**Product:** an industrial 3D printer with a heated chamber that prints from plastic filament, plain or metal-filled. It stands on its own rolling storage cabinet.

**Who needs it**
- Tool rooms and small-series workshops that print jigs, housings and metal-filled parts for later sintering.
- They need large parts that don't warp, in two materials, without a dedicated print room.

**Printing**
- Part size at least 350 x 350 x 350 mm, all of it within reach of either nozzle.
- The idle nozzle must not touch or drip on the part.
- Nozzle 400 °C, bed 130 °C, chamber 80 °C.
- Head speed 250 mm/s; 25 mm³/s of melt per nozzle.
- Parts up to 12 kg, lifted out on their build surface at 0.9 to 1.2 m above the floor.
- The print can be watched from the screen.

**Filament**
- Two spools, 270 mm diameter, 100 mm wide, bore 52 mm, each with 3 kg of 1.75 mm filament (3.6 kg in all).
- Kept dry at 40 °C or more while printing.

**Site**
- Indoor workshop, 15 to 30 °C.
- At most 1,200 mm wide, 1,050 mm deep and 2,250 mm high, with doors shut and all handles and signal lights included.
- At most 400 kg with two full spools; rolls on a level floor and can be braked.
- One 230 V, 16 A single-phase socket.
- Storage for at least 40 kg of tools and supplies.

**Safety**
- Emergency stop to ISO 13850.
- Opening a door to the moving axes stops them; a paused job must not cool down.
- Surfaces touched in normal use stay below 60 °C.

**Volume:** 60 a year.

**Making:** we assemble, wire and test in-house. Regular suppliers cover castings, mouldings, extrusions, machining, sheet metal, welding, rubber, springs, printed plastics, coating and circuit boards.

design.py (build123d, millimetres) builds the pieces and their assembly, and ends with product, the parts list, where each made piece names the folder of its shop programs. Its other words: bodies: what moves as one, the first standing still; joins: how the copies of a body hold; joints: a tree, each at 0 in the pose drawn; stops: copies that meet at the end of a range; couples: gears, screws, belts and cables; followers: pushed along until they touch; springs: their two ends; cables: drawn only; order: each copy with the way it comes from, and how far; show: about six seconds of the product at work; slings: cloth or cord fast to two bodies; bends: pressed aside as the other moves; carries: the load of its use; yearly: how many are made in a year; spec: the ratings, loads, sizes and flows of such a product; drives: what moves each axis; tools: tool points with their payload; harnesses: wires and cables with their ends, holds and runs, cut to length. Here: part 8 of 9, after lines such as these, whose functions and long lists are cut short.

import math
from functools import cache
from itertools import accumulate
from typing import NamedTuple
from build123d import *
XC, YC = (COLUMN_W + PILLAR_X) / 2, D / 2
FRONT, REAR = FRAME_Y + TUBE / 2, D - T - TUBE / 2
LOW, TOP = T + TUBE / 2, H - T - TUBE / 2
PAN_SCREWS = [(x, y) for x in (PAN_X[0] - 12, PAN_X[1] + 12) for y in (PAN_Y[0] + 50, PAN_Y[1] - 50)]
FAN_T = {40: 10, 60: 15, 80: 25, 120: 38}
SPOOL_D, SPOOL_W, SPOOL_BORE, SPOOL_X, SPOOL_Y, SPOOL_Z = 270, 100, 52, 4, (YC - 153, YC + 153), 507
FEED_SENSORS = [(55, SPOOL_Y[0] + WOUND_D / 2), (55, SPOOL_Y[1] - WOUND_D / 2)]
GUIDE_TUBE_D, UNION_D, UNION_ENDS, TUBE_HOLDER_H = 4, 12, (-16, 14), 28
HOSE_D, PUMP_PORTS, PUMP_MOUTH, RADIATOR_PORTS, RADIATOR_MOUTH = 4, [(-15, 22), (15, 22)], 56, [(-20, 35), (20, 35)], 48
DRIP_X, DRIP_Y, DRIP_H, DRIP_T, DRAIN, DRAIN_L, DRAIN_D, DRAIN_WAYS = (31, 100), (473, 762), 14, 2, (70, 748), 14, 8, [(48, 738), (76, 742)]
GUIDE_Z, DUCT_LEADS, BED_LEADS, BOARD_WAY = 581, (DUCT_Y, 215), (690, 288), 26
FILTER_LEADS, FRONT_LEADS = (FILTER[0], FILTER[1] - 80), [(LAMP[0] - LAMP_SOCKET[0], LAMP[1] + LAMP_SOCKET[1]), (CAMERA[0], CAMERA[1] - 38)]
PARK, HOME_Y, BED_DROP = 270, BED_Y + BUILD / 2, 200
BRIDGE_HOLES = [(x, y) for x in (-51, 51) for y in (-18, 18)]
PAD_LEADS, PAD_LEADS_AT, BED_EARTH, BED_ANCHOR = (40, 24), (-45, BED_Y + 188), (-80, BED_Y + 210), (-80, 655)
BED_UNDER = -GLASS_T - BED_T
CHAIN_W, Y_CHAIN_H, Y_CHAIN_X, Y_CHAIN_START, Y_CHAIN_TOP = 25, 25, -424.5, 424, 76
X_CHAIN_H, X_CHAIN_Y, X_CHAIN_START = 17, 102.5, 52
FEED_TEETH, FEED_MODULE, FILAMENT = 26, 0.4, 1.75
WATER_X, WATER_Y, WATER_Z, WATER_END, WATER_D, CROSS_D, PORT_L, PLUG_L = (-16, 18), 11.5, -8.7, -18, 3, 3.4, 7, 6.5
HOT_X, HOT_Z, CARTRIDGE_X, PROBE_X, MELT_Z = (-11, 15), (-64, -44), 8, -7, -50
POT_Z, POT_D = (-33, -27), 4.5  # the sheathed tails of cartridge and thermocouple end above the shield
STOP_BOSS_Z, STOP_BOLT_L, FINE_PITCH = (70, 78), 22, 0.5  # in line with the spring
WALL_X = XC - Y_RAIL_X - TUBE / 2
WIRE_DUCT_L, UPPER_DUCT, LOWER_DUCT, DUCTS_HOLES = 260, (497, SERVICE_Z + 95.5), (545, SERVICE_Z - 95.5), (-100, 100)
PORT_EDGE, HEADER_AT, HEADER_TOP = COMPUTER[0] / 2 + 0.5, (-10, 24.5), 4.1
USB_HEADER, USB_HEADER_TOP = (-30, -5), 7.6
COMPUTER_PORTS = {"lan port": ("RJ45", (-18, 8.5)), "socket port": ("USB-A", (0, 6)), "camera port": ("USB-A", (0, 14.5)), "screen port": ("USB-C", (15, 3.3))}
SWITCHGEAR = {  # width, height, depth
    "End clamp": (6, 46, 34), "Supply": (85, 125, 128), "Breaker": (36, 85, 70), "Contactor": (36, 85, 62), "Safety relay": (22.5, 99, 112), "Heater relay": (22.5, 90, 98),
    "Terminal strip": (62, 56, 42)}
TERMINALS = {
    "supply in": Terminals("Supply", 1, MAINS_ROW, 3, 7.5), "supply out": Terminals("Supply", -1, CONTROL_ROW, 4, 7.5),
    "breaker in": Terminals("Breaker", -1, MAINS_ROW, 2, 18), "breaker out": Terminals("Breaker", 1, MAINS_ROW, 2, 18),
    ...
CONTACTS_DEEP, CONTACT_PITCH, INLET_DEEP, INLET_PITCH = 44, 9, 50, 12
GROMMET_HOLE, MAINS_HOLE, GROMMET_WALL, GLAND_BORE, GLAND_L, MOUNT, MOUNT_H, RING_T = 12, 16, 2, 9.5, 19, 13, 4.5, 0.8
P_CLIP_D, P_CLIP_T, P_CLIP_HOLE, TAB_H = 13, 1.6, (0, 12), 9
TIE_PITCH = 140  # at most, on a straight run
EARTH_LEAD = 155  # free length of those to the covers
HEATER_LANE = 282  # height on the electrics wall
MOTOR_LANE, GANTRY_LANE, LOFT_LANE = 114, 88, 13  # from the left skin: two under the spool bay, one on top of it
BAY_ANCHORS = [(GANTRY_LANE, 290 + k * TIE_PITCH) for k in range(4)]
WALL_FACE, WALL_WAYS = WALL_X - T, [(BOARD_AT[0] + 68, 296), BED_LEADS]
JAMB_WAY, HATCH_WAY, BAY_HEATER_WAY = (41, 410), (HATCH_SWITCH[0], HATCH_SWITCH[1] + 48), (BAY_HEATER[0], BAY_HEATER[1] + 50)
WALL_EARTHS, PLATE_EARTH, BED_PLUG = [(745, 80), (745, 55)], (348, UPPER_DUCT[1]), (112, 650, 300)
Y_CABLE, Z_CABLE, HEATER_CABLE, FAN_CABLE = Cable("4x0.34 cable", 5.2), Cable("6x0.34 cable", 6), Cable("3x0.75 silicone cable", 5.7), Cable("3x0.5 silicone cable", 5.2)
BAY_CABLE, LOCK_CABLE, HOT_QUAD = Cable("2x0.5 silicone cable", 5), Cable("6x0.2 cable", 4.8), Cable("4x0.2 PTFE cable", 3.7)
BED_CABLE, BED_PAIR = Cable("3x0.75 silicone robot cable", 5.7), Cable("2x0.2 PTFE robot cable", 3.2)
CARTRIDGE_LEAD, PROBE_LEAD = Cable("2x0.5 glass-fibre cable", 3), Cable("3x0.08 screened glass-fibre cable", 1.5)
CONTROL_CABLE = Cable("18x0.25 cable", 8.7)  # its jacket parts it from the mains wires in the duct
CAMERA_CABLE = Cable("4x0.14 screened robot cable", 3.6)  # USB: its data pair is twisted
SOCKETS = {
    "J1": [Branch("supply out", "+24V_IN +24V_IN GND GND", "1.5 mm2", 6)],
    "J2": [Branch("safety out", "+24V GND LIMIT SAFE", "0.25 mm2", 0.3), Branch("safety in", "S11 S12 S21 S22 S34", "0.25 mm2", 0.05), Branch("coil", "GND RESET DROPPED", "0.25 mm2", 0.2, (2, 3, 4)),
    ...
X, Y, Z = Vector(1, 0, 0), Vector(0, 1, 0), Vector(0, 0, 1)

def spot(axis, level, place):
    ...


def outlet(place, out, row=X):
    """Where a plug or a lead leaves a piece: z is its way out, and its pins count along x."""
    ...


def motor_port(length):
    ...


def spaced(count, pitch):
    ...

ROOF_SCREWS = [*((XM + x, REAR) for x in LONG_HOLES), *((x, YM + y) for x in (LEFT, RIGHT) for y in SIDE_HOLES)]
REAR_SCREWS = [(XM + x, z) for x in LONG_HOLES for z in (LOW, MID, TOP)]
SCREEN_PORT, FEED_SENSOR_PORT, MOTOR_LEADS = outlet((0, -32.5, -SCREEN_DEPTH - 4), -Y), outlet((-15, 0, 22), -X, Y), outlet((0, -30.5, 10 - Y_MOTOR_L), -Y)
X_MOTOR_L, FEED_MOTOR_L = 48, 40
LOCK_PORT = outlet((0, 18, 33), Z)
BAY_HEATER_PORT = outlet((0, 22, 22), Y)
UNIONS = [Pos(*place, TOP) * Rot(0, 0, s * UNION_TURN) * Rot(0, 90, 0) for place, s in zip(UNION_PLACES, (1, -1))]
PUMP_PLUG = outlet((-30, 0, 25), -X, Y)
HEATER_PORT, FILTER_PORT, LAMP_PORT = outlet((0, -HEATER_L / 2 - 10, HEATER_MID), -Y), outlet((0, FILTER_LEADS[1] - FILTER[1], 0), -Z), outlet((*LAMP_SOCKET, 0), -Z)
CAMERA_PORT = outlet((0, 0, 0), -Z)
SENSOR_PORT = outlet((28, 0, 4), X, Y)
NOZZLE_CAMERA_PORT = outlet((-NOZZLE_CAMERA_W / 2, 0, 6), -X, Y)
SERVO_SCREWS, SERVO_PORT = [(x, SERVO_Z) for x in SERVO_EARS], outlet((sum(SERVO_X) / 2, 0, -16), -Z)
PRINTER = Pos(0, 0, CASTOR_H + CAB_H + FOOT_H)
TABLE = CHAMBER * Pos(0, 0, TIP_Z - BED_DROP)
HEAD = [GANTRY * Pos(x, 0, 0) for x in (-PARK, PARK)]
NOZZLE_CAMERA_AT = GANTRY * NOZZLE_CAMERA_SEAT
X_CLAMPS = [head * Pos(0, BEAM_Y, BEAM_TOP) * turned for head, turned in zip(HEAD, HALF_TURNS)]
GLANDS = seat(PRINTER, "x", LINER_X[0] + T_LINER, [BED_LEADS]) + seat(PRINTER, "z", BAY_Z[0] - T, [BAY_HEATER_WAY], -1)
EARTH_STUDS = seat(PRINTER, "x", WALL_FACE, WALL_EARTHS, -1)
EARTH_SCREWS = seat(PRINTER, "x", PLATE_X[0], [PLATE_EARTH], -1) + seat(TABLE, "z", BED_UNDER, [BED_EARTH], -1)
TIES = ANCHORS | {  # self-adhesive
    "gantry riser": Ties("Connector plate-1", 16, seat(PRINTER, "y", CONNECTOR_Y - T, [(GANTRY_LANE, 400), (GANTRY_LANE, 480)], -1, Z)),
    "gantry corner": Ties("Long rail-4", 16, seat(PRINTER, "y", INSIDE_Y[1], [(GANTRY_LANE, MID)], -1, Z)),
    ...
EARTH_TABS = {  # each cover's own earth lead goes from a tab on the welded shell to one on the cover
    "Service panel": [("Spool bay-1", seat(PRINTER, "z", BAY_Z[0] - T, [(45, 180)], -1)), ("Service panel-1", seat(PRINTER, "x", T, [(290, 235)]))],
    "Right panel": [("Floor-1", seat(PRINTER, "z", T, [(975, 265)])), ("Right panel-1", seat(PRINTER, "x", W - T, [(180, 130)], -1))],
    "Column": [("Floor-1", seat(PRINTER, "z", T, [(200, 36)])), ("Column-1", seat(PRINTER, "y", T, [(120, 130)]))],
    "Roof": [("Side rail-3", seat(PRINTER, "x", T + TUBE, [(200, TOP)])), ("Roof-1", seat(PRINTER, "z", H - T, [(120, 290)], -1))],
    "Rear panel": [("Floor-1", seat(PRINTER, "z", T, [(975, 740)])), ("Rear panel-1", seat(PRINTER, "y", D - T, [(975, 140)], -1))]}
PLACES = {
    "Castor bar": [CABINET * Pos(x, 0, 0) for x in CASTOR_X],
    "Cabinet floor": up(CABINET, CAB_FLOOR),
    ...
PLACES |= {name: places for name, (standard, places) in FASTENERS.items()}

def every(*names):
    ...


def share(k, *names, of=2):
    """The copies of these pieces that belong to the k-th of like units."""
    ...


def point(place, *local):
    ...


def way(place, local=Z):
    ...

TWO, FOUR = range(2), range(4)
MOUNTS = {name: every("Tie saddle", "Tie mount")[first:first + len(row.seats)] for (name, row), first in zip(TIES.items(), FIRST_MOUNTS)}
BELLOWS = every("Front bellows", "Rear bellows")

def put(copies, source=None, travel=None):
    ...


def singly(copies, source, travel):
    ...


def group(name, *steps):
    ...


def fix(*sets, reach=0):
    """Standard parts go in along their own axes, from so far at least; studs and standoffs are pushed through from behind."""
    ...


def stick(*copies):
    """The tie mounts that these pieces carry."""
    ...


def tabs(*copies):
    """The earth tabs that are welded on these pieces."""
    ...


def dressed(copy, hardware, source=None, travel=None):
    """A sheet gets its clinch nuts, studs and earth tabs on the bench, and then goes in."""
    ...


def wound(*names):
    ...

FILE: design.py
def head_steps(k):
    n = k + 1

    def own(*names):
        return share(k, *names)

    return [
        *group(f"lever {n}", put(own("Pinch lever")), put(own("Pinch roller inner", "Pinch roller outer"), -X, 15), put(own("Roller pin"), -Y, 18), put(own("Lever bush"), -Y, 20)),
        *group(f"extruder {n}", put(own("Cooling block")), fix(own("Coolant plug")), stick(*own("Cooling block")), put(own("Hose fitting"), Z, 10), put(own("Feed motor", "Feed motor shaft"), Y, 30),
               fix(own("Feed motor screw")), put(own("Feed wheel"), -Y, 15), fix(own("Feed wheel screw")), put(own("Extruder body"), -Y, 20), put(f"@lever {n}", -Y, 25),
               fix(own("Extruder screw"), own("Tension rod")), put(own("Pinch spring"), X, 25), fix(own("Tension nut"), own("Tension lock nut")), put(own("Tube fitting"), Z, 10)),
        {"put": own("X belt clamp"), "path": [way(X_CLAMPS[k], Y * 1.5), [0, 0, 30]]}, *put(own("Belt keeper"), Z, 30), *fix(own("Keeper screw")),
        *group(f"carriage {n}", put(own("Carriage")), put(own("Stop bolt"), -Z, 65), [{"put": own("Stop bolt nut"), "path": [[0, 0, 10], [0, -15, 0]]}]),
        *put(f"@carriage {n}", -Y, 10), *put(own("Carriage bracket"), Z, 60), *put(own("X flag"), (-X, X)[k], 45),
        *fix(own("Carriage screw"), own("Carriage bracket screw"), own("X clamp screw")),
        *put(own("Lift rail"), -Y, 15), *fix(own("Lift rail screw")), *put(own("Lift block"), Z, 90),
        *put(f"@extruder {n}", -Y, 70), *fix(own("Lift block screw")), *group(f"lift cap {n}", put(own("Lift cap")), put(own("Lift spring"), Z, 10)),
        *put(f"@lift cap {n}", -Y, 30), *fix(own("Cap screw"), own("Spring guide screw")),
        *put(own("Lift servo", "Servo output"), -Y, 40), *fix(own("Servo screw")), *put(own("Lift cam"), -Y, 15), *fix(own("Cam screw")),
        *put(own("Lift hook"), -Y, 15), *fix(own("Hook screw"))]


def hot_end_steps(k):
    return [
        *group(f"hot end {k + 1}", put(share(k, "Heater block")), put(share(k, "Heat break", "Cartridge", "Thermocouple"), Z, 25), put(share(k, "Nozzle"), -Z, 20),
               put(share(k, "Cold sleeve"), Z, 12), fix(share(k, "Cartridge screw"))),
        *put(f"@hot end {k + 1}", -Z, 50), *fix(share(k, "Hot end screw"))]


def y_drive_steps():
    outward = (X, -X)
    return [
        *group("y drive", put("Y motor bracket"), put(every("Y motor", "Y motor shaft"), -X, 30), fix(share(1, "Motor screw"), share(1, "Motor nut")),
               *(step for k in TWO for step in [
                   put(share(k, "Y coupling"), outward[k], 20), put(share(k, "Y shaft"), outward[k], 20), put(share(k, "Y bearing block"), outward[k], 45),
                   put(share(k, "Y bearing inner", "Y bearing outer"), outward[k], 40), put(share(k, "Y pulley"), outward[k], 25)]),
               fix(every("Coupling screw")[2:], "Y pulley screw")),
        *put("@y drive", Z, 30), *fix(every("Motor foot screw")[len(BRIDGE_HOLES):], "Y bearing screw"),
        *(step for k in TWO for step in group(f"y idler {k + 1}", put(share(k, "Y idler bracket")), fix(share(k, "Idler nut")),
                                              put(share(k + 2, "Idler", "Idler sleeve", of=4), outward[k], 10), fix(share(k + 2, "Idler screw", of=4))) + put(f"@y idler {k + 1}", Z, 30)),
        *fix("Y idler foot screw"), *wound("Y belt"), *put("Riser", Z, 50), *fix(share(0, "Riser screw"), reach=45), *put("Y belt clamp", -Y, 70), *fix(share(1, "Riser screw"))]


def end_stop_steps(some, source):
    return [*put(every("Stop post")[some], source, 20), *put(every("Stop sleeve")[some], source, 12), *fix(every("Stop screw")[some])]


def gantry_steps():
    return [
        *group("gantry", put("Beam"), put(["Beam plug-1"], -X, 40), put(["Beam plug-2"], X, 40),
               put("X rail", -Y, 15), fix("X rail screw"), put(["X block-1"], -X, 180), put(["X block-2"], X, 180),
               put(share(1, "Home sensor"), -Y, 10), fix(share(1, "Sensor screw")), end_stop_steps(slice(4, 6), -Y),
               put("Chain tray", -Z, 20), fix(share(0, "Tray screw")), stick("Chain tray-1", "Beam-1"),
               group("nozzle camera", put("Nozzle camera bracket"), put("Nozzle camera", Vector(way(NOZZLE_CAMERA_AT)), 10), fix(share(1, "Camera screw"))),
               put("@nozzle camera", -Z, 20), fix(share(1, "Tray screw")),
               *(put(share(k, "Idler", "Idler sleeve", of=4), Z, 10) for k in TWO), fix(share(0, "Idler screw"))),
        *group("xy unit", put("Deck"), put("Y rail", Z, 15), fix("Y rail screw"), put("Y block", Y, 70), end_stop_steps(slice(4), Z),
               put(["Home sensor-2"], Z, 10), put("Buffer", -Z, 10), put("Rim seal", -Z, 10),
               fix(share(1, "Sensor screw", of=4)), put("Bellows bar", -Z, 10), fix("Bellows bar screw"), put("Ceiling insulation", -Z, 10),
               y_drive_steps(), put("Y chain bracket", -X, 30), put("Y flag", X, 30), fix("Chain bracket screw", "Y flag screw"), put("@gantry", Z, 30),
               *(group(f"x drive {k + 1}", put(share(k, "X motor bracket")), put(share(k, "X motor", "X motor shaft"), Z, 30), fix(share(k, "X motor screw")),
                       put(share(k, "X pulley"), -Z, 25), fix(share(k, "X pulley screw"))) + put(f"@x drive {k + 1}", Z, 30) for k in TWO),
               fix("Beam screw"), wound("X belt"), *map(head_steps, TWO),
               put("Shield post", -Z, 20), group("shield", put("Heat shield"), fix("Shield nut"), put(every("Slot brush", "Shield glass"), Z, 10), fix("Brush screw")),
               put("@shield", -Z, 30), fix("Shield screw"), *map(hot_end_steps, TWO),
               *(group(f"wiper {k + 1}", put(share(k, "Waste cup")), put(share(k, "Wiper lip"), Z, 25), put(share(k, "Lip keeper"), Z, 25), fix(share(k, "Lip screw"), share(k, "Lip nut")))
                 + put(f"@wiper {k + 1}", -Z, 40) for k in TWO), fix("Cup screw"),
               put(BELLOWS, -Z, 30)),
        *put("Deck shim", Z, 10), {"put": ["@xy unit"], "path": [[0, 0, 12], [0, 2.5, 0], [0, 0, 320]]}, *fix("Deck screw", "Z top screw"),
        *put(every("Screw bearing", "Screw bearing sleeve"), Z, 60), *fix("Screw bearing screw", "Screw lock nut"), *put("Z coupling", Z, 20),
        *group("z drive", put("Z motor bridge"), put(every("Z motor", "Z motor shaft"), Z, 30), fix(share(0, "Motor screw"), share(0, "Motor nut"))),
        *put("@z drive", Z, 60), *fix(every("Motor foot screw")[:len(BRIDGE_HOLES)]),
        {"put": every("Coupling screw")[:2], "path": [[9, 0, 0], [0, -36, 0], [70, 0, 0], [0, 40, 0], [0, 0, 260]]},
        *wound("Y chain", "X chain"), *(step for k in range(6) for step in fix(share(k, "Chain screw", of=6), reach=26)),
        *stick("Deck-1", "Y motor-1", "Y chain bracket-1", *every("Carriage bracket"))]


def bay_steps():
    return [
        *put("Loft fan", X, 35), *fix("Loft fan nut"), {"put": every("Drip tray"), "path": [[0, 0, 20], [15, 0, 0], [0, 0, 180]]},
        *put(every("Pump", "Radiator"), Z, 190), *fix("Cooling screw"),
        {"put": every("Feed sensor"), "path": [[0, 0, 10], [20, 0, 0], [0, 0, 180]]}, *fix("Feed sensor screw", reach=60),
        *(step for k, (holder, source) in enumerate((("Tube arm", X), ("Tube bracket", -Y))) for step in [
            *group(holder.lower(), put(holder), put(share(k, "Tube union"), Vector(way(UNIONS[k])), 20), fix(share(k, "Union nut"))), *put(f"@{holder.lower()}", source, 30)]),
        *fix("Tube holder screw"), *stick("Side rail-3", "Long rail-5"),
        *put("Bay heater", Z, 20), *fix(share(0, "Bay heater screw"), reach=60), {"put": every("Heater guard"), "path": [[0, 0, 55], [-120, 0, 0]]}, *fix(share(1, "Bay heater screw"), reach=60),
        *put("Spool axle", -X, 140),
        *(step for k in TWO for step in [
            *group(f"hub {k + 1}", put(share(k, "Spool hub")), put(share(2 * k, "Hub bearing inner", "Hub bearing outer", of=4), -X, 25), put(share(k, "Hub spacer"), X, 90),
                   put(share(2 * k + 1, "Hub bearing inner", "Hub bearing outer", of=4), X, 15)),
            *put(f"@hub {k + 1}", -X, 120)]),
        *fix("Hub washer", "Hub screw"),
        *put("Spool", -X, 120), *put("Hub cap", -X, 15), *put("Bay gasket", -X, 10),
        *group("bay door", put("Bay door"), *(put(share(k, "Bay hinge", "Bay hinge leaf"), -X, 20) for k in TWO), put(["Bow handle-2"], -X, 10),
               fix(share(1, "Bay hinge screw"), "Bay handle screw"), put(every("Cam lock", "Lock plug"), -X, 15), put(["Panel nut-1"], X, 10), put("Lock tongue", X, 5), fix("Tongue screw")),
        {"put": ["@bay door"], "path": [[0, 0, 4.5], [-30, 0, 0]]}, *fix(share(0, "Bay hinge screw"), reach=45)]


def electrics_steps():
    return [
        *group("electrics", put("Electrical plate"), fix("Board standoff", "Plate nut"), put(every("DIN rail", "Lower duct", "Upper duct"), -X, 10), fix("Rail and duct screw"), stick("Electrical plate-1"),
               put("Supply", -X, 15), put(["End clamp-1"], -Y, 12), put(["End clamp-2"], Y, 250), singly(every(*SWITCHGEAR)[4:], -X, 15), put(["End clamp-3"], Y, 12),
               put(every("Controller", "Computer"), -X, 10), fix("Board screw", ["Earth washer-3"], ["Earth screw-1"])),
        *put("@electrics", -X, 170), *fix("Plate screw")]


def cover_steps():
    return [
        *group("column", put("Column"), tabs("Column-1"), put("Screen", -Y, 30), put("Screen bracket", Y, 20), fix("Screen screw"), put(every("Port strip", "Stop plate"), -Y, 5),
               put(every("Power button", "USB socket"), -Y, 35), put(every("Panel nut")[1:], Y, 32), put(every("Stop body", "Stop button"), -Y, 25), put("Stop contacts", Y, 20)),
        *put("@column", -Y, 90), *fix(every("Pan screw")[len(PAN_SCREWS):], every("Roof screw")[len(ROOF_SCREWS):]),
        *put(every("Mains inlet", "Network socket"), Y, 65), *put(every("Isolator", "Isolator knob"), Y, 20), *fix("Inlet screw"),
        {"put": every("Isolator contacts"), "path": [[0, -20, 0], [-40, 0, 0], [0, -130, -80], [-100, 0, 0]]},
        {"put": ["Large panel nut-2"], "path": [[0, -40, 0], [-40, 0, 0], [0, -130, 0], [-100, 0, 0]]},
        *({"put": every(name)[:2], "path": [[-100, 0, 0], [0, -100, 0], [-100, 0, 0]]} for name in ("Earth washer", "Earth nut")),
        *dressed("Rear panel-1", [], Y, 70), *fix(every("Panel screw")[:len(REAR_SCREWS)]),
        *put("Duct lid", -X, 10), *dressed("Right panel-1", [], X, 15), *fix(every("Panel screw")[len(REAR_SCREWS):]),
        *group("service panel", put("Service panel"), fix("Board fan stud"), tabs("Service panel-1"), put(every("Electrics fan", "Board fan"), X, 20), stick("Service panel-1"),
               fix("Electrics fan screw", "Small fan nut")),
        *put("@service panel", -X, 30), *fix("Service panel screw"),
        *group("roof", put("Roof"), tabs("Roof-1"), put("Filler plug", Z, 5),
               put(every("Tower base", "Amber lens", "Lower tower ring", "Red lens", "Upper tower ring", "Green lens", "Tower cap"), Z, 15), put(["Large panel nut-1"], -Z, 12)),
        *put("@roof", Z, 20), *fix(every("Roof screw")[:len(ROOF_SCREWS)], "Eye plug screw"),
        *group("hatch", put("Hatch"), fix("Hatch nut"), *(put(share(k, "Hatch hinge", "Hatch hinge leaf"), Z, 10) for k in TWO), put(["Bow handle-1"], -Y, 10),
               fix("Hatch screw", "Hatch magnet")),
        {"put": ["@hatch"], "path": [[0, -2, 0], [0, 0, 10], [0, -90, 0]]}, *fix("Hatch hinge screw")]


def strand(k):
    return {"d": FILAMENT, "finish": "grey plastic", "through": [
        ["frame", point(PRINTER, *FEED_SENSORS[k], SPOOL_Z), [0, 0, 1]], ["frame", point(PLACES["Feed sensor"][k], 0, 0, 40), [0, 0, 1]]]}


# ---- Harnesses
def end(copy, by, place, **more):
    name, number = copy.rsplit("-", 1)
    place = PLACES[name][int(number) - 1] * place
    return {"on": copy, "by": by, "at": point(place), "out": way(place), "row": way(place, X), **more}


def terminals(name, number=1, used=slice(None)):
    """They count from the printer's front."""
    unit, side, row, count, pitch = TERMINALS[name]
    places = spaced(count, pitch)[used]
    return end(f"{unit}-{number}", "ferrule", outlet((-sum(places) / len(places), side * SWITCHGEAR[unit][1] / 2, row), Y * side, -X), pitch=pitch)


def ring(copy, place, out):
    return {"on": copy, "by": "ring M4", "at": point(place), "out": list(out), "row": way(place)}


def lead(copy, place, out, row=X):
    return end(copy, "lead", outlet(place, out, row))


def plug_pair(name, by, k, place):
    """Beside a head: the gantry's cable comes from above, and the hot end's own lead from below."""
    plug = {"by": by, "at": point(HEAD[k], *place), "row": way(HEAD[k], X), "body": f"head {k + 1}"}
    return {name: plug | {"out": way(HEAD[k]), "mates": f"{name.capitalize()} lead.{name} plug"}, f"{name} plug": plug | {"out": way(HEAD[k], -Z), "mates": f"Gantry.{name}"}}


LAID, WIRED = "Bay heater screw-2", "Plate screw-4"  # cables that pass over the electrical plate are tied in before it, and plugged after
ENDS = {
    **{ref: {"board": "Controller-1", "ref": ref} for ref in ("J1", "J2", "J3", "J9", "J11", "J13")},
    **{ref: {"board": "Controller-1", "ref": ref, "after": WIRED} for ref in ("J4", "J7", "J8", "J10")},
    **{ref: {"board": "Controller-1", "ref": ref, "after": WIRED, "keyed": f"label for the {side} head"} for ref, side in (("J5", "left"), ("J6", "right"))},
    **{name: terminals(name) for name, row in TERMINALS.items() if row.unit not in ("Heater relay", "Terminal strip")},
    **{f"relay {n} {side}": terminals(f"relay {side}", n) for n in (1, 2, 3) for side in ("in", "out")},
    "strip in": terminals("strip in", used=slice(1, 5)), "strip fans": terminals("strip in", used=slice(5, 7)), "strip earth": terminals("strip in", used=slice(9, 10)),
    "strip bed": terminals("strip out", used=slice(3)), "strip out": terminals("strip out", used=slice(3, 10)) | {"after": WIRED},
    "strip upper": terminals("strip upper", used=slice(1, 10)) | {"after": WIRED},
    "bed jacket": {"by": "strip", "at": point(TABLE, -48, 604, -22), "along": way(TABLE, -Y), "body": "bed"},
    "jacket": {"by": "strip", "at": point(PRINTER, 115, 496, UPPER_DUCT[1]), "along": way(PRINTER, Y)},
    "inlet": end("Mains inlet-1", "spade 6.3", outlet((0, 0, -INLET_DEEP - 2), -Z), pitch=INLET_PITCH),
    **{name: end(f"{name.capitalize()} contacts-1", "ferrule", outlet((0, 0, -CONTACTS_DEEP), -Z, Y), pitch=CONTACT_PITCH) for name in ("isolator", "stop")},
    "frame earth": ring("Earth stud-1", EARTH_STUDS[0], Z), "strip bond": ring("Earth stud-2", EARTH_STUDS[1], -Y),
    **{f"earth tab {k + 1}": end(tab, "spade 6.3", outlet((0, 0, TAB_H), Z)) for k, tab in enumerate(every("Earth tab"))},
    "plate earth": ring("Earth screw-1", EARTH_SCREWS[0], Y), "bed earth": ring("Earth screw-2", EARTH_SCREWS[1], Y),
    "header": end("Computer-1", "Dupont 2x5", outlet((HEADER_AT[0] - 7.5 * 2.54, HEADER_AT[1], HEADER_TOP), Z)),

    **{name: end("Computer-1", kind, outlet((PORT_EDGE, *place), X, Y)) for name, (kind, place) in COMPUTER_PORTS.items()},
    "screen": end("Screen-1", "USB-C", SCREEN_PORT), "usb socket": lead("USB socket-1", (0, 0, -28), -Z), "camera": end("Camera-1", "JST PH 4", CAMERA_PORT),
    "network": end("Network socket-1", "RJ45", outlet((0, 0, -30), -Z)),
    "usb header": end("Computer-1", "JST PH 4", Pos(*USB_HEADER, USB_HEADER_TOP), after=WIRED), "nozzle camera": end("Nozzle camera-1", "JST PH 4", NOZZLE_CAMERA_PORT),
    **{f"{axis} home{n}": end(f"Home sensor-{k + 1}", "JST PH 3", SENSOR_PORT) for k, (axis, n) in enumerate((("z", ""), ("y", ""), ("x", " 1"), ("x", " 2")))},
    **{f"{axis} motor": end(f"{axis.upper()} motor-1", "lead", MOTOR_LEADS) for axis in "yz"},
    **{name: each for k, n in enumerate("12") for name, each in {
        f"x motor {n}": end(f"X motor-{n}", "JST PH 6", motor_port(X_MOTOR_L)), f"feed motor {n}": end(f"Feed motor-{n}", "JST PH 6", motor_port(FEED_MOTOR_L)),
        f"servo {n}": end(f"Lift servo-{n}", "JST PH 3", SERVO_PORT), f"touch {n}": lead(f"Stop bolt-{n}", (0, 0, -STOP_BOLT_L), -Z),
        f"cartridge {n} tail": lead(f"Cartridge-{n}", (POT_D / 2, 0, sum(POT_Z) / 2), X, Y), **plug_pair(f"cartridge {n}", "Micro-Fit 2", k, (34, 9, 18)),
        f"probe {n} tail": lead(f"Thermocouple-{n}", (0, POT_D / 2, sum(POT_Z) / 2 - HOT_Z[1]), Y), **plug_pair(f"probe {n}", "JST SM 3", k, (34, 21, 18)),
        f"feed sensor {n}": end(f"Feed sensor-{n}", "JST XH 4", FEED_SENSOR_PORT, after=WIRED),
        f"strand out {n}": end(f"Feed sensor-{n}", "fitting", outlet((0, 0, 50), Z)), f"strand in {n}": end(f"Tube fitting-{n}", "fitting", outlet((0, 0, 17), Z)),
        **{f"union {side} {n}": end(f"Tube union-{n}", "fitting", outlet((0, 0, z), out)) for side, z, out in zip(("in", "out"), UNION_ENDS, (-Z, Z))},
        f"heater {n}": end(f"Chamber heater-{n}", "ferrule", HEATER_PORT, pitch=CONTACT_PITCH / 2),
        f"heater fan {n}": end(f"Chamber fan-{n}", "spade 2.8", outlet((0, 62, FAN_T[120] / 2), Y), pitch=CONTACT_PITCH),
        **{f"water {n}{side}": end(f"Hose fitting-{2 * k + j + 1}", "fitting", outlet((0, 0, 17), Z)) for j, side in enumerate("ab")}}.items()},
    **{f"pump {side}": end("Pump-1", "fitting", outlet(spot("y", PUMP_MOUTH, place), Y)) for side, place in zip(("out", "in"), PUMP_PORTS)},
    **{f"radiator {side}": end("Radiator-1", "fitting", outlet(spot("x", RADIATOR_MOUTH, place), X, Y)) for side, place in zip(("in", "out"), RADIATOR_PORTS)},
    "loft fan 1": lead("Loft fan-1", (25, -40, 14), -Y), "loft fan 2": lead("Loft fan-2", (-40, -25, 14), -X, Y), "pump": end("Pump-1", "JST XH 4", PUMP_PLUG, after=WIRED),
    "electrics fan": lead("Electrics fan-1", (-15, -30, 8), -Y), "board fan": lead("Board fan-1", (20, 0, 6), X, Y),
    "tower": end("Tower base-1", "M12 4", outlet((0, 0, -10), -Z)),
    "door lock": end("Door lock-1", "JST PH 6", LOCK_PORT, fitted_in_place=True), "hatch": end("Hatch switch-1", "JST PH 4", SENSOR_PORT, fitted_in_place=True),
    "air probe": lead("Air probe-1", (0, 0, -8), -Z),
    "drain": end("Drip tray-1", "fitting", outlet((*DRAIN, -DRAIN_L), -Z)), "drain mouth": end("Drain outlet-1", "fitting", outlet((0, 0, DRAIN_L), Z)),
    **{name: end(f"Drain outlet-{n}", "fitting", outlet((0, 0, DRAIN_L), Z)) for name, n in (("gutter mouth", 2), ("gutter", 3))},
    "button": lead("Power button-1", (0, 0, -30), -Z), "lamp": end("Chamber lamp-1", "JST XH 2", LAMP_PORT), "filter": end("Air filter-1", "JST XH 2", FILTER_PORT),
    "bay heater": end("Bay heater-1", "ferrule", BAY_HEATER_PORT, pitch=CONTACT_PITCH / 2, after=LAID),
    "bed": lead("Bed heater-1", (PAD_LEADS_AT[0], PAD_LEADS_AT[1] + PAD_LEADS[1] / 2, BED_UNDER - 4), Y),
    "bed sensor": {"by": "JST SM 2", "at": point(PRINTER, *BED_PLUG), "out": way(PRINTER, -Y), "row": way(PRINTER, X), "mates": "Bed.sensor plug"},
    "sensor plug": {"by": "JST SM 2", "at": point(PRINTER, *BED_PLUG), "out": way(PRINTER, Y), "row": way(PRINTER, X), "mates": "Chamber.bed sensor", "fitted_in_place": True}}


def fork(place, along=Y, frame=PRINTER):
    return {"at": point(frame, *place), "along": list(Vector(along).normalized())}


def tie(name, k):
    place = TIES[name].seats[k] * Pos(0, 0, MOUNT_H + TIES[name].bundle / 2)
    return {"tie": MOUNTS[name][k], "at": point(place), "along": way(place, X)}


HOLDS = {
    **{name + (f" {k + 1}" if len(row.seats) > 1 else ""): tie(name, k) for name, row in TIES.items() for k in range(len(row.seats))},
    **{name: {"by": copy, "at": point(place, 0, 0, GLAND_L - 4), "along": way(place)} for name, copy, place in zip(("gland", "bay gland"), every("Cable gland"), GLANDS)},
    "bed loop": {"by": "Bed cable clip-1", "at": point(PLACES["Bed cable clip"][0], 0, 0, P_CLIP_D / 2), "along": way(TABLE, X)}}
ROUND_COLOURS = ("white", "yellow", "violet", "grey", "pink", "brown")
COLOURS = {"+24V": "red", "+5V": "orange", "GND": "black", "A1": "black", "A2": "green", "B1": "red", "B2": "blue", "P": "green", "N": "white"}


def cores_of(ref):
    """Each branch of a socket with its cores: net, pin here, pin there, colour and current."""
    pin = 0
    for branch in SOCKETS[ref]:
        cores = []
        for k, net in enumerate(branch.nets.split()):
            pin += 1
            colour = COLOURS.get(net.split("_")[0]) or COLOURS.get(net.split("_")[-1]) or ROUND_COLOURS[k]
            cores.append([net, str(pin), str(branch.pins[k] if branch.pins else k + 1), colour, branch.amps])
        yield branch, cores


def socket_wires(ref, start=None):
    return [[net, f"{start or ref}.{a}", f"{branch.end}.{b}", f"{branch.wire} {colour}", amps] for branch, cores in cores_of(ref) for net, a, b, colour, amps in cores]


def socket_cables(*refs):
    return [{**branch.wire._asdict(), "from": ref, "to": branch.end, "cores": cores} for ref in refs for branch, cores in cores_of(ref)]


def mains_colour(net):
    return "green-yellow" if net == "PE" else "blue" if net[0] == "N" else "brown"


def mains(wire, amps, *links):
    """Links of net, from and to. Two wires on one terminal share a twin ferrule."""
    return [[net, a, b, f"{wire} {mains_colour(net)}", 0 if net == "PE" else amps] for net, a, b in links]


def strip_cable(cable, near, far, amps, **terminals):
    """From the terminals of these nets on the strip to the first pins of a heater or fan."""
    cores = [[net, str(pin), str(k + 1), mains_colour(net), 0 if net == "PE" else amps] for k, (net, pin) in enumerate(terminals.items())]
    return {**cable._asdict(), "from": near, "to": far, "cores": cores}


def hose(a, b):
    return {"kind": "PU hose, 2.5 bore", "d": HOSE_D, "from": a, "to": b}


def run(*via, **more):
    """Ends and holds in turn. A number is the free length to the next, and (x, y, z) a place in the printer that the fitter leads it past."""
    return {"via": [point(PRINTER, *each) if isinstance(each, tuple) else each for each in via], **more}


def tied(name, count=None):
    """The first ties of a row in turn, with a millimetre of slack from each to the next."""
    places = [place.position for place in TIES[name].seats[:count]]
    return [f"{name} 1", *(each for k, (a, b) in enumerate(zip(places, places[1:])) for each in (round((b - a).length) + 1, f"{name} {k + 2}"))]


def harness(name, after, runs, wires=(), cables=(), forks=None):
    named = dict.fromkeys(each for one in runs for each in one["via"] if isinstance(each, str))
    holds = HOLDS | (forks or {})
    return {"name": name, "after": after, "ends": {k: ENDS[k] for k in named if k in ENDS}, "holds": {k: holds[k] for k in named if k not in ENDS},
            "runs": runs, "wires": list(wires), "cables": list(cables)}


def panel_harnesses():
    upper, lower, stub, after = {"in": "Upper duct-1", "dressed": True}, {"in": "Lower duct-1", "dressed": True}, {"dressed": True}, "Earth screw-1"
    top, low = UPPER_DUCT[1], LOWER_DUCT[1]
    control = [[net, pin, pin, colour, amps] for branch, cores in cores_of("J2") for net, pin, far, colour, amps in cores]
    return [
        harness("Supply feed", after, [
            run("contactor in", 94, (128, 522, top - 14), (132, 505, top + 3), "a", **stub), run("breaker out", 58, (128, 485, top - 14), "a", **stub), run("a", 30, "b", **upper),
            run("supply in", 39, (128, 421, top - 14), "b", **stub), run("b", 82, (134, 385, top), (144, 372, top), "plate earth", **stub),
            run("contactor in", 236, (128, 522, top - 14), (136, 540, top), (140, 650, top), (140, 692, 240), "fan feed 1", 116, (134, 704, 190), (134, 704, 134), "fan feed 2",
                87, (140, 690, 82), (130, 667, 90), "strip fans", **stub)],
            mains("2.5 mm2", 11.3, ("L2", "breaker out.1", "contactor in.1"), ("N2", "breaker out.2", "contactor in.2"))
            + mains("1.5 mm2", 2.3, ("L2", "breaker out.1", "supply in.1"), ("N2", "breaker out.2", "supply in.2"), ("PE", "plate earth.1", "supply in.3"))
            + mains("1.5 mm2", 0.2, ("L2", "contactor in.1", "strip fans.1"), ("N2", "contactor in.2", "strip fans.2")),
            forks={"a": fork((132, 468, top)), "b": fork((132, 438, top))}),
        harness("Heater feed", after, [
            run("contactor out", 74, (128, 521, low + 14), (132, 540, low), "a", **stub), run("relay 1 out", 54, (128, 571, low + 14), "a", **stub), run("a", 24, "b", **lower),
            run("relay 2 out", 54, (128, 595, low + 14), "b", **stub), run("b", 24, "c", **lower), run("relay 3 out", 53, (128, 619, low + 14), "c", **stub),
            run("c", 106, (132, 640, low), (128, 656, low + 14), "strip in", **stub)],
            mains("2.5 mm2", 11.3, ("L3", "contactor out.1", "relay 1 out.1"), ("N3", "contactor out.2", "strip in.1"))
            + mains("1.5 mm2", 7, ("L3", "relay 1 out.1", "relay 2 out.1"), ("L3", "relay 2 out.1", "relay 3 out.1"),
                    *((net, f"relay {k + 1} out.2", f"strip in.{k + 2}") for k, net in enumerate(("L_BED", "L_AIR", "L_BAY")))),
            forks={name: fork((136, y, low)) for name, y in zip("abc", (556, 580, 604))}),
        harness("Control", after, [
            run("J2", 290, (93, 317, 175), (100, 326, 225), (115, 370, top - 2), "jacket"), run("jacket", 15, "a", **upper), run("coil", 49, "a", **stub), run("a", 27, "b", **upper),
            run("safety in", 46, "b", **stub), run("safety out", 43, "b", **stub), run("b", 28, "c", **upper), run("relay 1 in", 50, (114, 577, top - 13), "c", **stub),
            run("c", 16, "d", **upper), run("relay 2 in", 49, (114, 592, top - 13), "d", **stub), run("d", 72, (114, 604, top), (114, 616, top - 13), "relay 3 in", **stub)],
            socket_wires("J2", "jacket") + [["SAFE", "safety out.4", "coil.1", "0.25 mm2 pink", 0.2]],
            [{**CONTROL_CABLE._asdict(), "from": "J2", "to": "jacket", "cores": control}],
            forks={name: fork((114, y, top)) for name, y in zip("abcd", (511, 538, 566, 582))}),
        harness("24 V", after, [run("J1", 200, (100, 345, 150), (108, 362, 90), (114, 392, 66), "supply out", cover="ties")], socket_wires("J1")),
        harness("Computer link", after, [run("J3", 95, (96, 255, 135), "header", cover="sleeve")], socket_wires("J3"))]


def inlet_harnesses(after):
    """The incoming earth has a stud of its own on the frame, and the strip's bond another."""
    duct = {"in": "Lower duct-1", "dressed": True}
    return [
        harness("Inlet", after, [
            run("inlet", 45, "a"), run("frame earth", 50, "a"), run("a", 85, "inlet riser", 130, (140, 745, 240), "isolator", cover="sleeve"),
            run("a", 54, "b", cover="sleeve"), run("b", 274, (114, 680, LOWER_DUCT[1]), (114, 505, LOWER_DUCT[1]), (124, 483, 81), "breaker in", **duct)],
            mains("2.5 mm2", 12.6, ("L", "inlet.1", "isolator.1"), ("N", "inlet.3", "isolator.2"), ("L1", "isolator.3", "breaker in.1"), ("N1", "isolator.4", "breaker in.2"),
                  ("PE", "inlet.2", "frame earth.1")),
            forks={"a": fork((120, 745, 120), Z), "b": fork((116, 715, 80), (0, 1, 1))}),
        harness("Strip earth", after, [run("strip bond", 110, (138, 698, 75), "strip earth")], mains("2.5 mm2", 0, ("PE", "strip bond.1", "strip earth.1")))]


def cover_harnesses():
    """Each earth lead is pushed on with its cover held beside the machine."""
    steps = ("Panel screw-22", "Duct lid-2", WIRED, "Service panel screw-6", "Panel screw-12")
    return [harness(f"{cover} earth", after, [run(f"earth tab {2 * k + 1}", EARTH_LEAD, f"earth tab {2 * k + 2}")],
                    mains("2.5 mm2", 0, ("PE", f"earth tab {2 * k + 1}.1", f"earth tab {2 * k + 2}.1"))) for k, (cover, after) in enumerate(zip(EARTH_TABS, steps))]


def chamber_harnesses():
    """The terminal strip, from the front: earth, neutral and line of the bed; lines of air heaters, bay heater and fans; neutrals of fans and air heaters; two earths. Each core has a clamp of its own."""
    wall, sensing = (WALL_X - 10, WALL_X + 10), [["NTC1", "1", "4", "white", 0.001], ["GND", "2", "5", "black", 0.001]]
    rows = ((1, "strip out", 0), (2, "strip upper", 2))
    heaters = [strip_cable(HEATER_CABLE, row, f"heater {n}", 3.1, L_AIR=k + 1, N3=k + 5, PE=k + 6) for n, row, k in rows]
    fans = [strip_cable(FAN_CABLE, row, f"heater fan {n}", 0.1, L2=k + 3, N2=k + 4, PE=k + 7) for n, row, k in rows]
    return [
        harness("Chamber", every("Air probe nut")[0], [
            run("J10", 51, "a"), run("a", 185, *((x, *WALL_WAYS[0]) for x in wall), (180, 338, 255), *((x, *DUCT_LEADS) for x in (198, 210)), "duct 1"),
            run("a", 59, "heater wall 1", 35, "b", cover="ties"), run("b", 105, (100, 446, 284), "bay gland", 51, "bay heater"),
            run("b", 40, "heater wall 2", 101, "heater wall 3", 24, "c", cover="ties"), run("c", 55, "bed sensor"), run("c", 70, "d", cover="ties"), run("strip out", 80, (130, 668, 240), "d"),
            run("strip upper", 84, (116, 662, 235), "d"),
            run("d", 75, "heater corner", 80, *tied("heater drop"), 138, (150, 806, 66), (176, 823, 44), *tied("heater rear", 5), 61, "e", cover="ties"),
            run("e", 220, (833, 823, 120), (835, 820, 205), "filter"), run("e", 443, (800, 823, 110), (778, 823, 400), "air probe"),
            run("e", 136, "heater rear 6", 148, (995, 808, 42), (1026, 768, 40), *tied("heater side"), 325, (1025, 385, 90), (990, 355, 195),
                *((x, *DUCT_LEADS) for x in (945, 926)), "duct 2", cover="ties"),
            *(run(f"duct {n}", 63, f"heater {n}") for n in (1, 2)), *(run(f"duct {n}", 82, f"heater fan {n}") for n in (1, 2))],
            cables=[*socket_cables("J10"), *heaters, *fans, strip_cable(BAY_CABLE, "strip upper", "bay heater", 0.7, L_BAY=4, N3=1)],
            forks={"a": fork((132, 350, HEATER_LANE)), "b": fork((147, 440, HEATER_LANE)), "c": fork((146, 604, HEATER_LANE - 1)), "d": fork((138, 668, 268)), "e": fork((810, REAR, 41), X),
                   "duct 1": fork((221, *DUCT_LEADS), X), "duct 2": fork((915, *DUCT_LEADS), X)}),
        harness("Bed", WIRED, [
            run("strip bed", 130, (122, 640, 235), (114, 676, 275), "a"), run("sensor plug", 40, "a"), run("a", 105, *((x, *BED_LEADS) for x in wall), "gland"),
            run("gland", 420, (370, 672, 190), "bed loop", cover="grey braid"), run("bed loop", 76, (522, 635, 340), "bed jacket"), run("bed jacket", 52, "bed"), run("bed jacket", 60, "bed earth")],
            mains("0.75 mm2 silicone", 4.4, ("L_BED", "bed jacket.1", "bed.1"), ("N3", "bed jacket.2", "bed.2"), ("PE", "bed jacket.3", "bed earth.1"))
            + [[net, f"bed jacket.{far}", f"bed.{k + 3}", f"0.2 mm2 PTFE {colour}", amps] for k, (net, pin, far, colour, amps) in enumerate(sensing)],
            [strip_cable(BED_CABLE, "strip bed", "bed jacket", 4.4, L_BED=3, N3=2, PE=1), {**BED_PAIR._asdict(), "from": "sensor plug", "to": "bed jacket", "cores": sensing}],
            forks={"a": fork((132, *BED_LEADS), X)})]


def head_runs(k):
    n, s = k + 1, (1, -1)[k]

    def by(*place):
        return point(HEAD[k], *place)

    return [
        run(f"x chain foot {n}", 378, f"x chain head {n}", chain=True), run(f"x chain head {n}", 50, by(s * 10, X_CHAIN_Y, 107), by(s * 23, 86, 107), f"carriage {n}", 33, f"top {n}"),
        run(f"carriage {n}", (26, 33)[k], f"servo {n}"), run(f"top {n}", 145, by(-24, 28, 126), by(-26, 9, 108), by(-26, 5, 64), by(-24, 13, 52), f"touch {n}"),
        *(run(f"top {n}", 130, by(x, 26, 132), by(x, 7, 112), f"water {n}{side}") for x, side in zip(WATER_X, "ab")),
        run(f"top {n}", 90, by(25, 26, 126), by(27, 12, 104), f"side {n}", cover="braid"), run(f"side {n}", 90, by(28, 16, 40), f"head {n}"),
        run(f"head {n}", 79, by(26, 28, -20), by(38, 40, -22), by(42, 50, -9), f"feed motor {n}"),
        run(f"side {n}", 59, f"cartridge {n}"), run(f"side {n}", 55, f"probe {n}")]


def hot_end_leads(k):
    n = k + 1

    def own_lead(name, cable, cores, length, *past):
        return harness(f"{name.capitalize()} lead", LAID, [run(f"{name} plug", length, *(point(HEAD[k], *place) for place in past), f"{name} tail")],
                       cables=[{**cable._asdict(), "from": f"{name} plug", "to": f"{name} tail", "cores": cores}])

    return [own_lead(f"cartridge {n}", CARTRIDGE_LEAD, [[f"+24V_HEAD{n}", "1", "1", "red", 2.9], [f"NOZZLE{n}", "2", "2", "yellow", 2.9]], 58, (30, 5, -24)),
            own_lead(f"probe {n}", PROBE_LEAD, [["GND", "1", "1", "black", 0.001], [f"TC{n}_P", "2", "2", "green", 0.001], [f"TC{n}_N", "3", "3", "white", 0.001]],
                     80, (30, 20, -22), (6, 16, -28))]


def gantry_harness():
    """It rises behind the spool bay and arches down onto the deck, so that no leak runs back along it."""
    lane, x = HOME_Y + X_CHAIN_Y, XC + Y_CHAIN_X
    usb = [[net, str(k + 1), str(k + 1), colour, 0.2] for k, (net, colour) in enumerate((("VBUS", "red"), ("USB_N", "white"), ("USB_P", "green"), ("GND", "black")))]
    return harness("Gantry", LAID, [
        run("J4", 53, "a"), run("J5", 43, "a"), run("J6", 55, "a"),
        run("a", 110, (112, 236, 315), "gantry lane 1", *(each for k in range(1, len(BAY_ANCHORS)) for each in (TIE_PITCH + 1, f"gantry lane {k + 1}")),
            170, (GANTRY_LANE, 775, 322), (GANTRY_LANE, 816, 360), *tied("gantry riser"), 115, "gantry corner", 145, (100, 792, 632), (130, 772, 642), "c", cover="braid"),
        run("usb header", 285, (85, 285, 130), (85, 255, 280), "gantry lane 1"),
        run("c", 160, (138, 764, 662), (112, 764, 698), (98, 742, 711), "radiator out"),
        run("c", 145, (132, 756, 660), (114, 735, 682), "hose roof", 112, (110, 655, 692), (96, 630, 701), "pump in"),
        run("y chain foot", 125, *tied("gantry deck"), 30, "c"), run("y chain foot", 386, "y chain head", chain=True), run("tray left 2", 130, "nozzle camera"),
        run("y chain head", 110, (150, 670, 695), (180, 680, 685), "left", 90, *tied("tray left"), 105, "middle"),
        run("left", 150, (182, 660, 715), (178, 625, 770), "x motor 1"), run("left", 130, (228, 640, 660), (226, 598, 662), (216, 597, 690), "x home 1"),
        run("middle", 80, (XC - 11, lane, 652), "x chain foot 1"), run("middle", 95, (XC + 6, lane, 652), "x chain foot 2"),
        run("middle", 135, *tied("tray right"), 55, "right", cover="braid"),
        run("right", 92, (945, 658, 658), "beam", 113, (961, 660, 708), (961, 645, 758), "x motor 2"), run("right", 125, (908, 640, 660), (910, 598, 662), (920, 597, 690), "x home 2"),
        *head_runs(0), *head_runs(1)],
        cables=[*socket_cables("J4", "J5", "J6"), hose("radiator out", "water 1a"), hose("water 1b", "water 2a"), hose("water 2b", "pump in"),
                {**CAMERA_CABLE._asdict(), "from": "usb header", "to": "nozzle camera", "cores": usb}],
        forks={"a": fork((135, 212, 290), Z), "c": fork((x, 730, 623)), "left": fork((215, 669, 671), (3, -1, -1)),
               "middle": fork((XC - 37, lane, 630), X), "right": fork((892, lane, 658), X),
               **{f"side {k + 1}": fork((27, 13, 82), Z, HEAD[k]) for k in TWO},
               **{f"top {k + 1}": fork((0, 46, 122), (-s, -3, 3), HEAD[k]) for k, s in enumerate((1, -1))}})


def frame_harnesses():
    usb = [{"kind": f"{kind} cable", "d": 4, "from": a, "to": b, "amps": 0.5} for kind, a, b in (
        ("USB-C", "screen port", "screen"), ("USB", "socket port", "usb socket"), ("USB", "camera port", "camera"))]
    return [
        harness("Pump link", WIRED, [run("pump out", 150, (62, 635, 702), (97, 678, 711), "radiator in")], cables=[hose("pump out", "radiator in")]),
        harness("Drain", LAID, [run("drain", 135, *tied("drain skin"), 140, "drain mouth")], cables=[{"kind": "PU hose, 6 bore", "d": DRAIN_D, "from": "drain", "to": "drain mouth"}]),
        harness("Gutter drain", LAID, [run("gutter", 205, (115, 790, 500), (40, 790, 470), *tied("gutter skin"), 160, "gutter mouth")],
                cables=[{"kind": "PU hose, 6 bore", "d": DRAIN_D, "from": "gutter", "to": "gutter mouth"}]),
        harness("Motors", LAID, [
            run("J7", 140, (128, 306, 282), (116, 345, 310), *tied("motor lane"), 175, (114, 775, 324), (114, 818, 360), *tied("motor riser"), 115, "motor corner", 118, (130, 812, 622),
                *tied("motor rail"), 76, "a", cover="braid"),
            run("a", 75, (540, 812, 640), "y motor"), run("a", 95, "motor back", 115, "z motor"),
            run("a", 76, "home rail", 43, "b"), run("b", 175, (644, 800, 618), (644, 765, 622), (644, 755, 605), (626, 760, 574), (613, 765, 557), "z home"),
            run("b", 99, *tied("sensor rail"), 120, (974, 808, 616), "sensor deck", 80, "y home")],
            cables=socket_cables("J7"), forks={"a": fork((505, REAR, 610), X), "b": fork((622, REAR, 607), X)}),
        harness("Loft", every("Loft fan nut")[-1], [
            run("J8", 97, (143, 128, 205), "loft wall", 150, (105, 110, 310), *tied("loft riser"), 65, "a", 80, (22, 125, 694), "b", 71, *tied("loft roof"),
                28, "c", 77, "d", 47, "pump roof", 26, "e", 105, "fan roof", 105, (15, 652, 720), "loft fan 2", cover="ties"),
            run("a", 215, (100, 106, 735), (170, 105, 770), "tower"), run("b", 55, "loft fan 1"), run("c", 40, "feed sensor 1"), run("d", 40, "feed sensor 2"),
            run("e", 46, "pump")],
            cables=socket_cables("J8"), forks={"a": fork((45, 106, 660), Z), **{name: fork((LOFT_LANE, y, 685)) for name, y in zip("bcde", (150, 358, 434, 506))}}),
        harness("Front", WIRED, [
            run("J9", 140, (143, 110, 172), "front wall 1", 56, "a", 56, "front wall 2", 40, "b", 110, (175, 55, 415), (200, 45, 416), "c", 160,
                *((x, *JAMB_WAY) for x in (300, 320)), (330, 37, 395), "door lock", cover="ties"),
            run("J13", 190, (100, 175, 150), (115, 120, 175), "front wall 1"), run("a", 75, (154, 72, 345), "stop"), run("b", 150, (120, 70, 485), "button"),
            run("c", 180, (275, 40, 470), (296, 48, 535), "lamp"),
            run("c", 185, (226, 42, 470), (202, 46, 545), "hatch rail 1", 115, (222, 58, 624), "hatch rail 2", 140, (322, 58, 630), *((HATCH_WAY[0], y, HATCH_WAY[1]) for y in (24, 12)), "hatch")],
            cables=socket_cables("J9", "J13"), forks={"a": fork((149, 96, 305), Z), "b": fork((149, 90, 398), Z), "c": fork((230, 42, 414), X)}),
        harness("USB", WIRED, [
            run("screen port", 51, "a"), run("socket port", 46, "a"), run("camera port", 44, "a"),
            run("a", 150, (108, 98, 104), (56, 70, 112), *tied("usb post"), 145, (48, 46, 550), "usb rail", 38, "b", cover="ties"),
            run("b", 80, (152, 24, 612), "screen"), run("b", 53, "c"), run("c", 140, (192, 62, 520), "usb socket"),
            run("c", 205, (200, 30, 540), (250, 35, 529), *((FRONT_LEADS[1][0], y, FRONT_LEADS[1][1]) for y in (65, 88)), "camera")],
            cables=usb, forks={"a": fork((130, 150, 105)), "b": fork((122, 43, 587), X), "c": fork((165, 42, 562), (1, 0, -1))})]


def guide_tubes():
    """Each strand passes a fixed tube to its union, and a free one that reaches its head's farthest corner."""
    ways = {"Feed tube 1": ("strand out 1", 205, (80, 380, 808), (135, 382, 833), "union in 1"),
            "Feed tube 2": ("strand out 2", 220, (50, 485, 808), (40, 545, 833), *tied("tube side"), 170, (68, 772, TOP), *tied("tube rear"), 107, "union in 2"),
            "Head tube 1": ("union out 1", 780, (270, 520, 834), (330, 630, 838), (430, 670, 842), (490, 590, 844), (420, 520, 842), (322, 545, 800), "strand in 1"),
            "Head tube 2": ("union out 2", 790, (590, 660, 836), (590, 530, 840), (650, 425, 843), (765, 425, 843), (824, 528, 804), "strand in 2")}
    return [harness(name, "Tube holder screw-4", [run(*via)], cables=[{"kind": "PTFE hose, 2 bore", "d": GUIDE_TUBE_D, "from": via[0], "to": via[-1]}]) for name, via in ways.items()]


HARNESSES = [
    *panel_harnesses(), *chamber_harnesses(), gantry_harness(), *hot_end_leads(0), *hot_end_leads(1), *frame_harnesses(), *guide_tubes(),
    *inlet_harnesses("Large panel nut-2"), *cover_harnesses(),
    harness("Network", "Large panel nut-2", [run("network", 262, (80, 745, 165), (52, 712, 70), *tied("lan rail"), 105, "lan floor", 125, (120, 156, 35), (132, 165, 70), "lan port")],
            cables=[{"kind": "Cat6 cable", "d": 5.5, "from": "network", "to": "lan port"}]),
    harness("Panel fans", "Duct lid-2", [run("J11", 160, (80, 215, 160), (30, 250, 125), "a", 37, *tied("fan panel"), 100, "electrics fan"), run("a", 70, "board fan")],
            cables=socket_cables("J11"), forks={"a": fork((12, 265, 104))})]
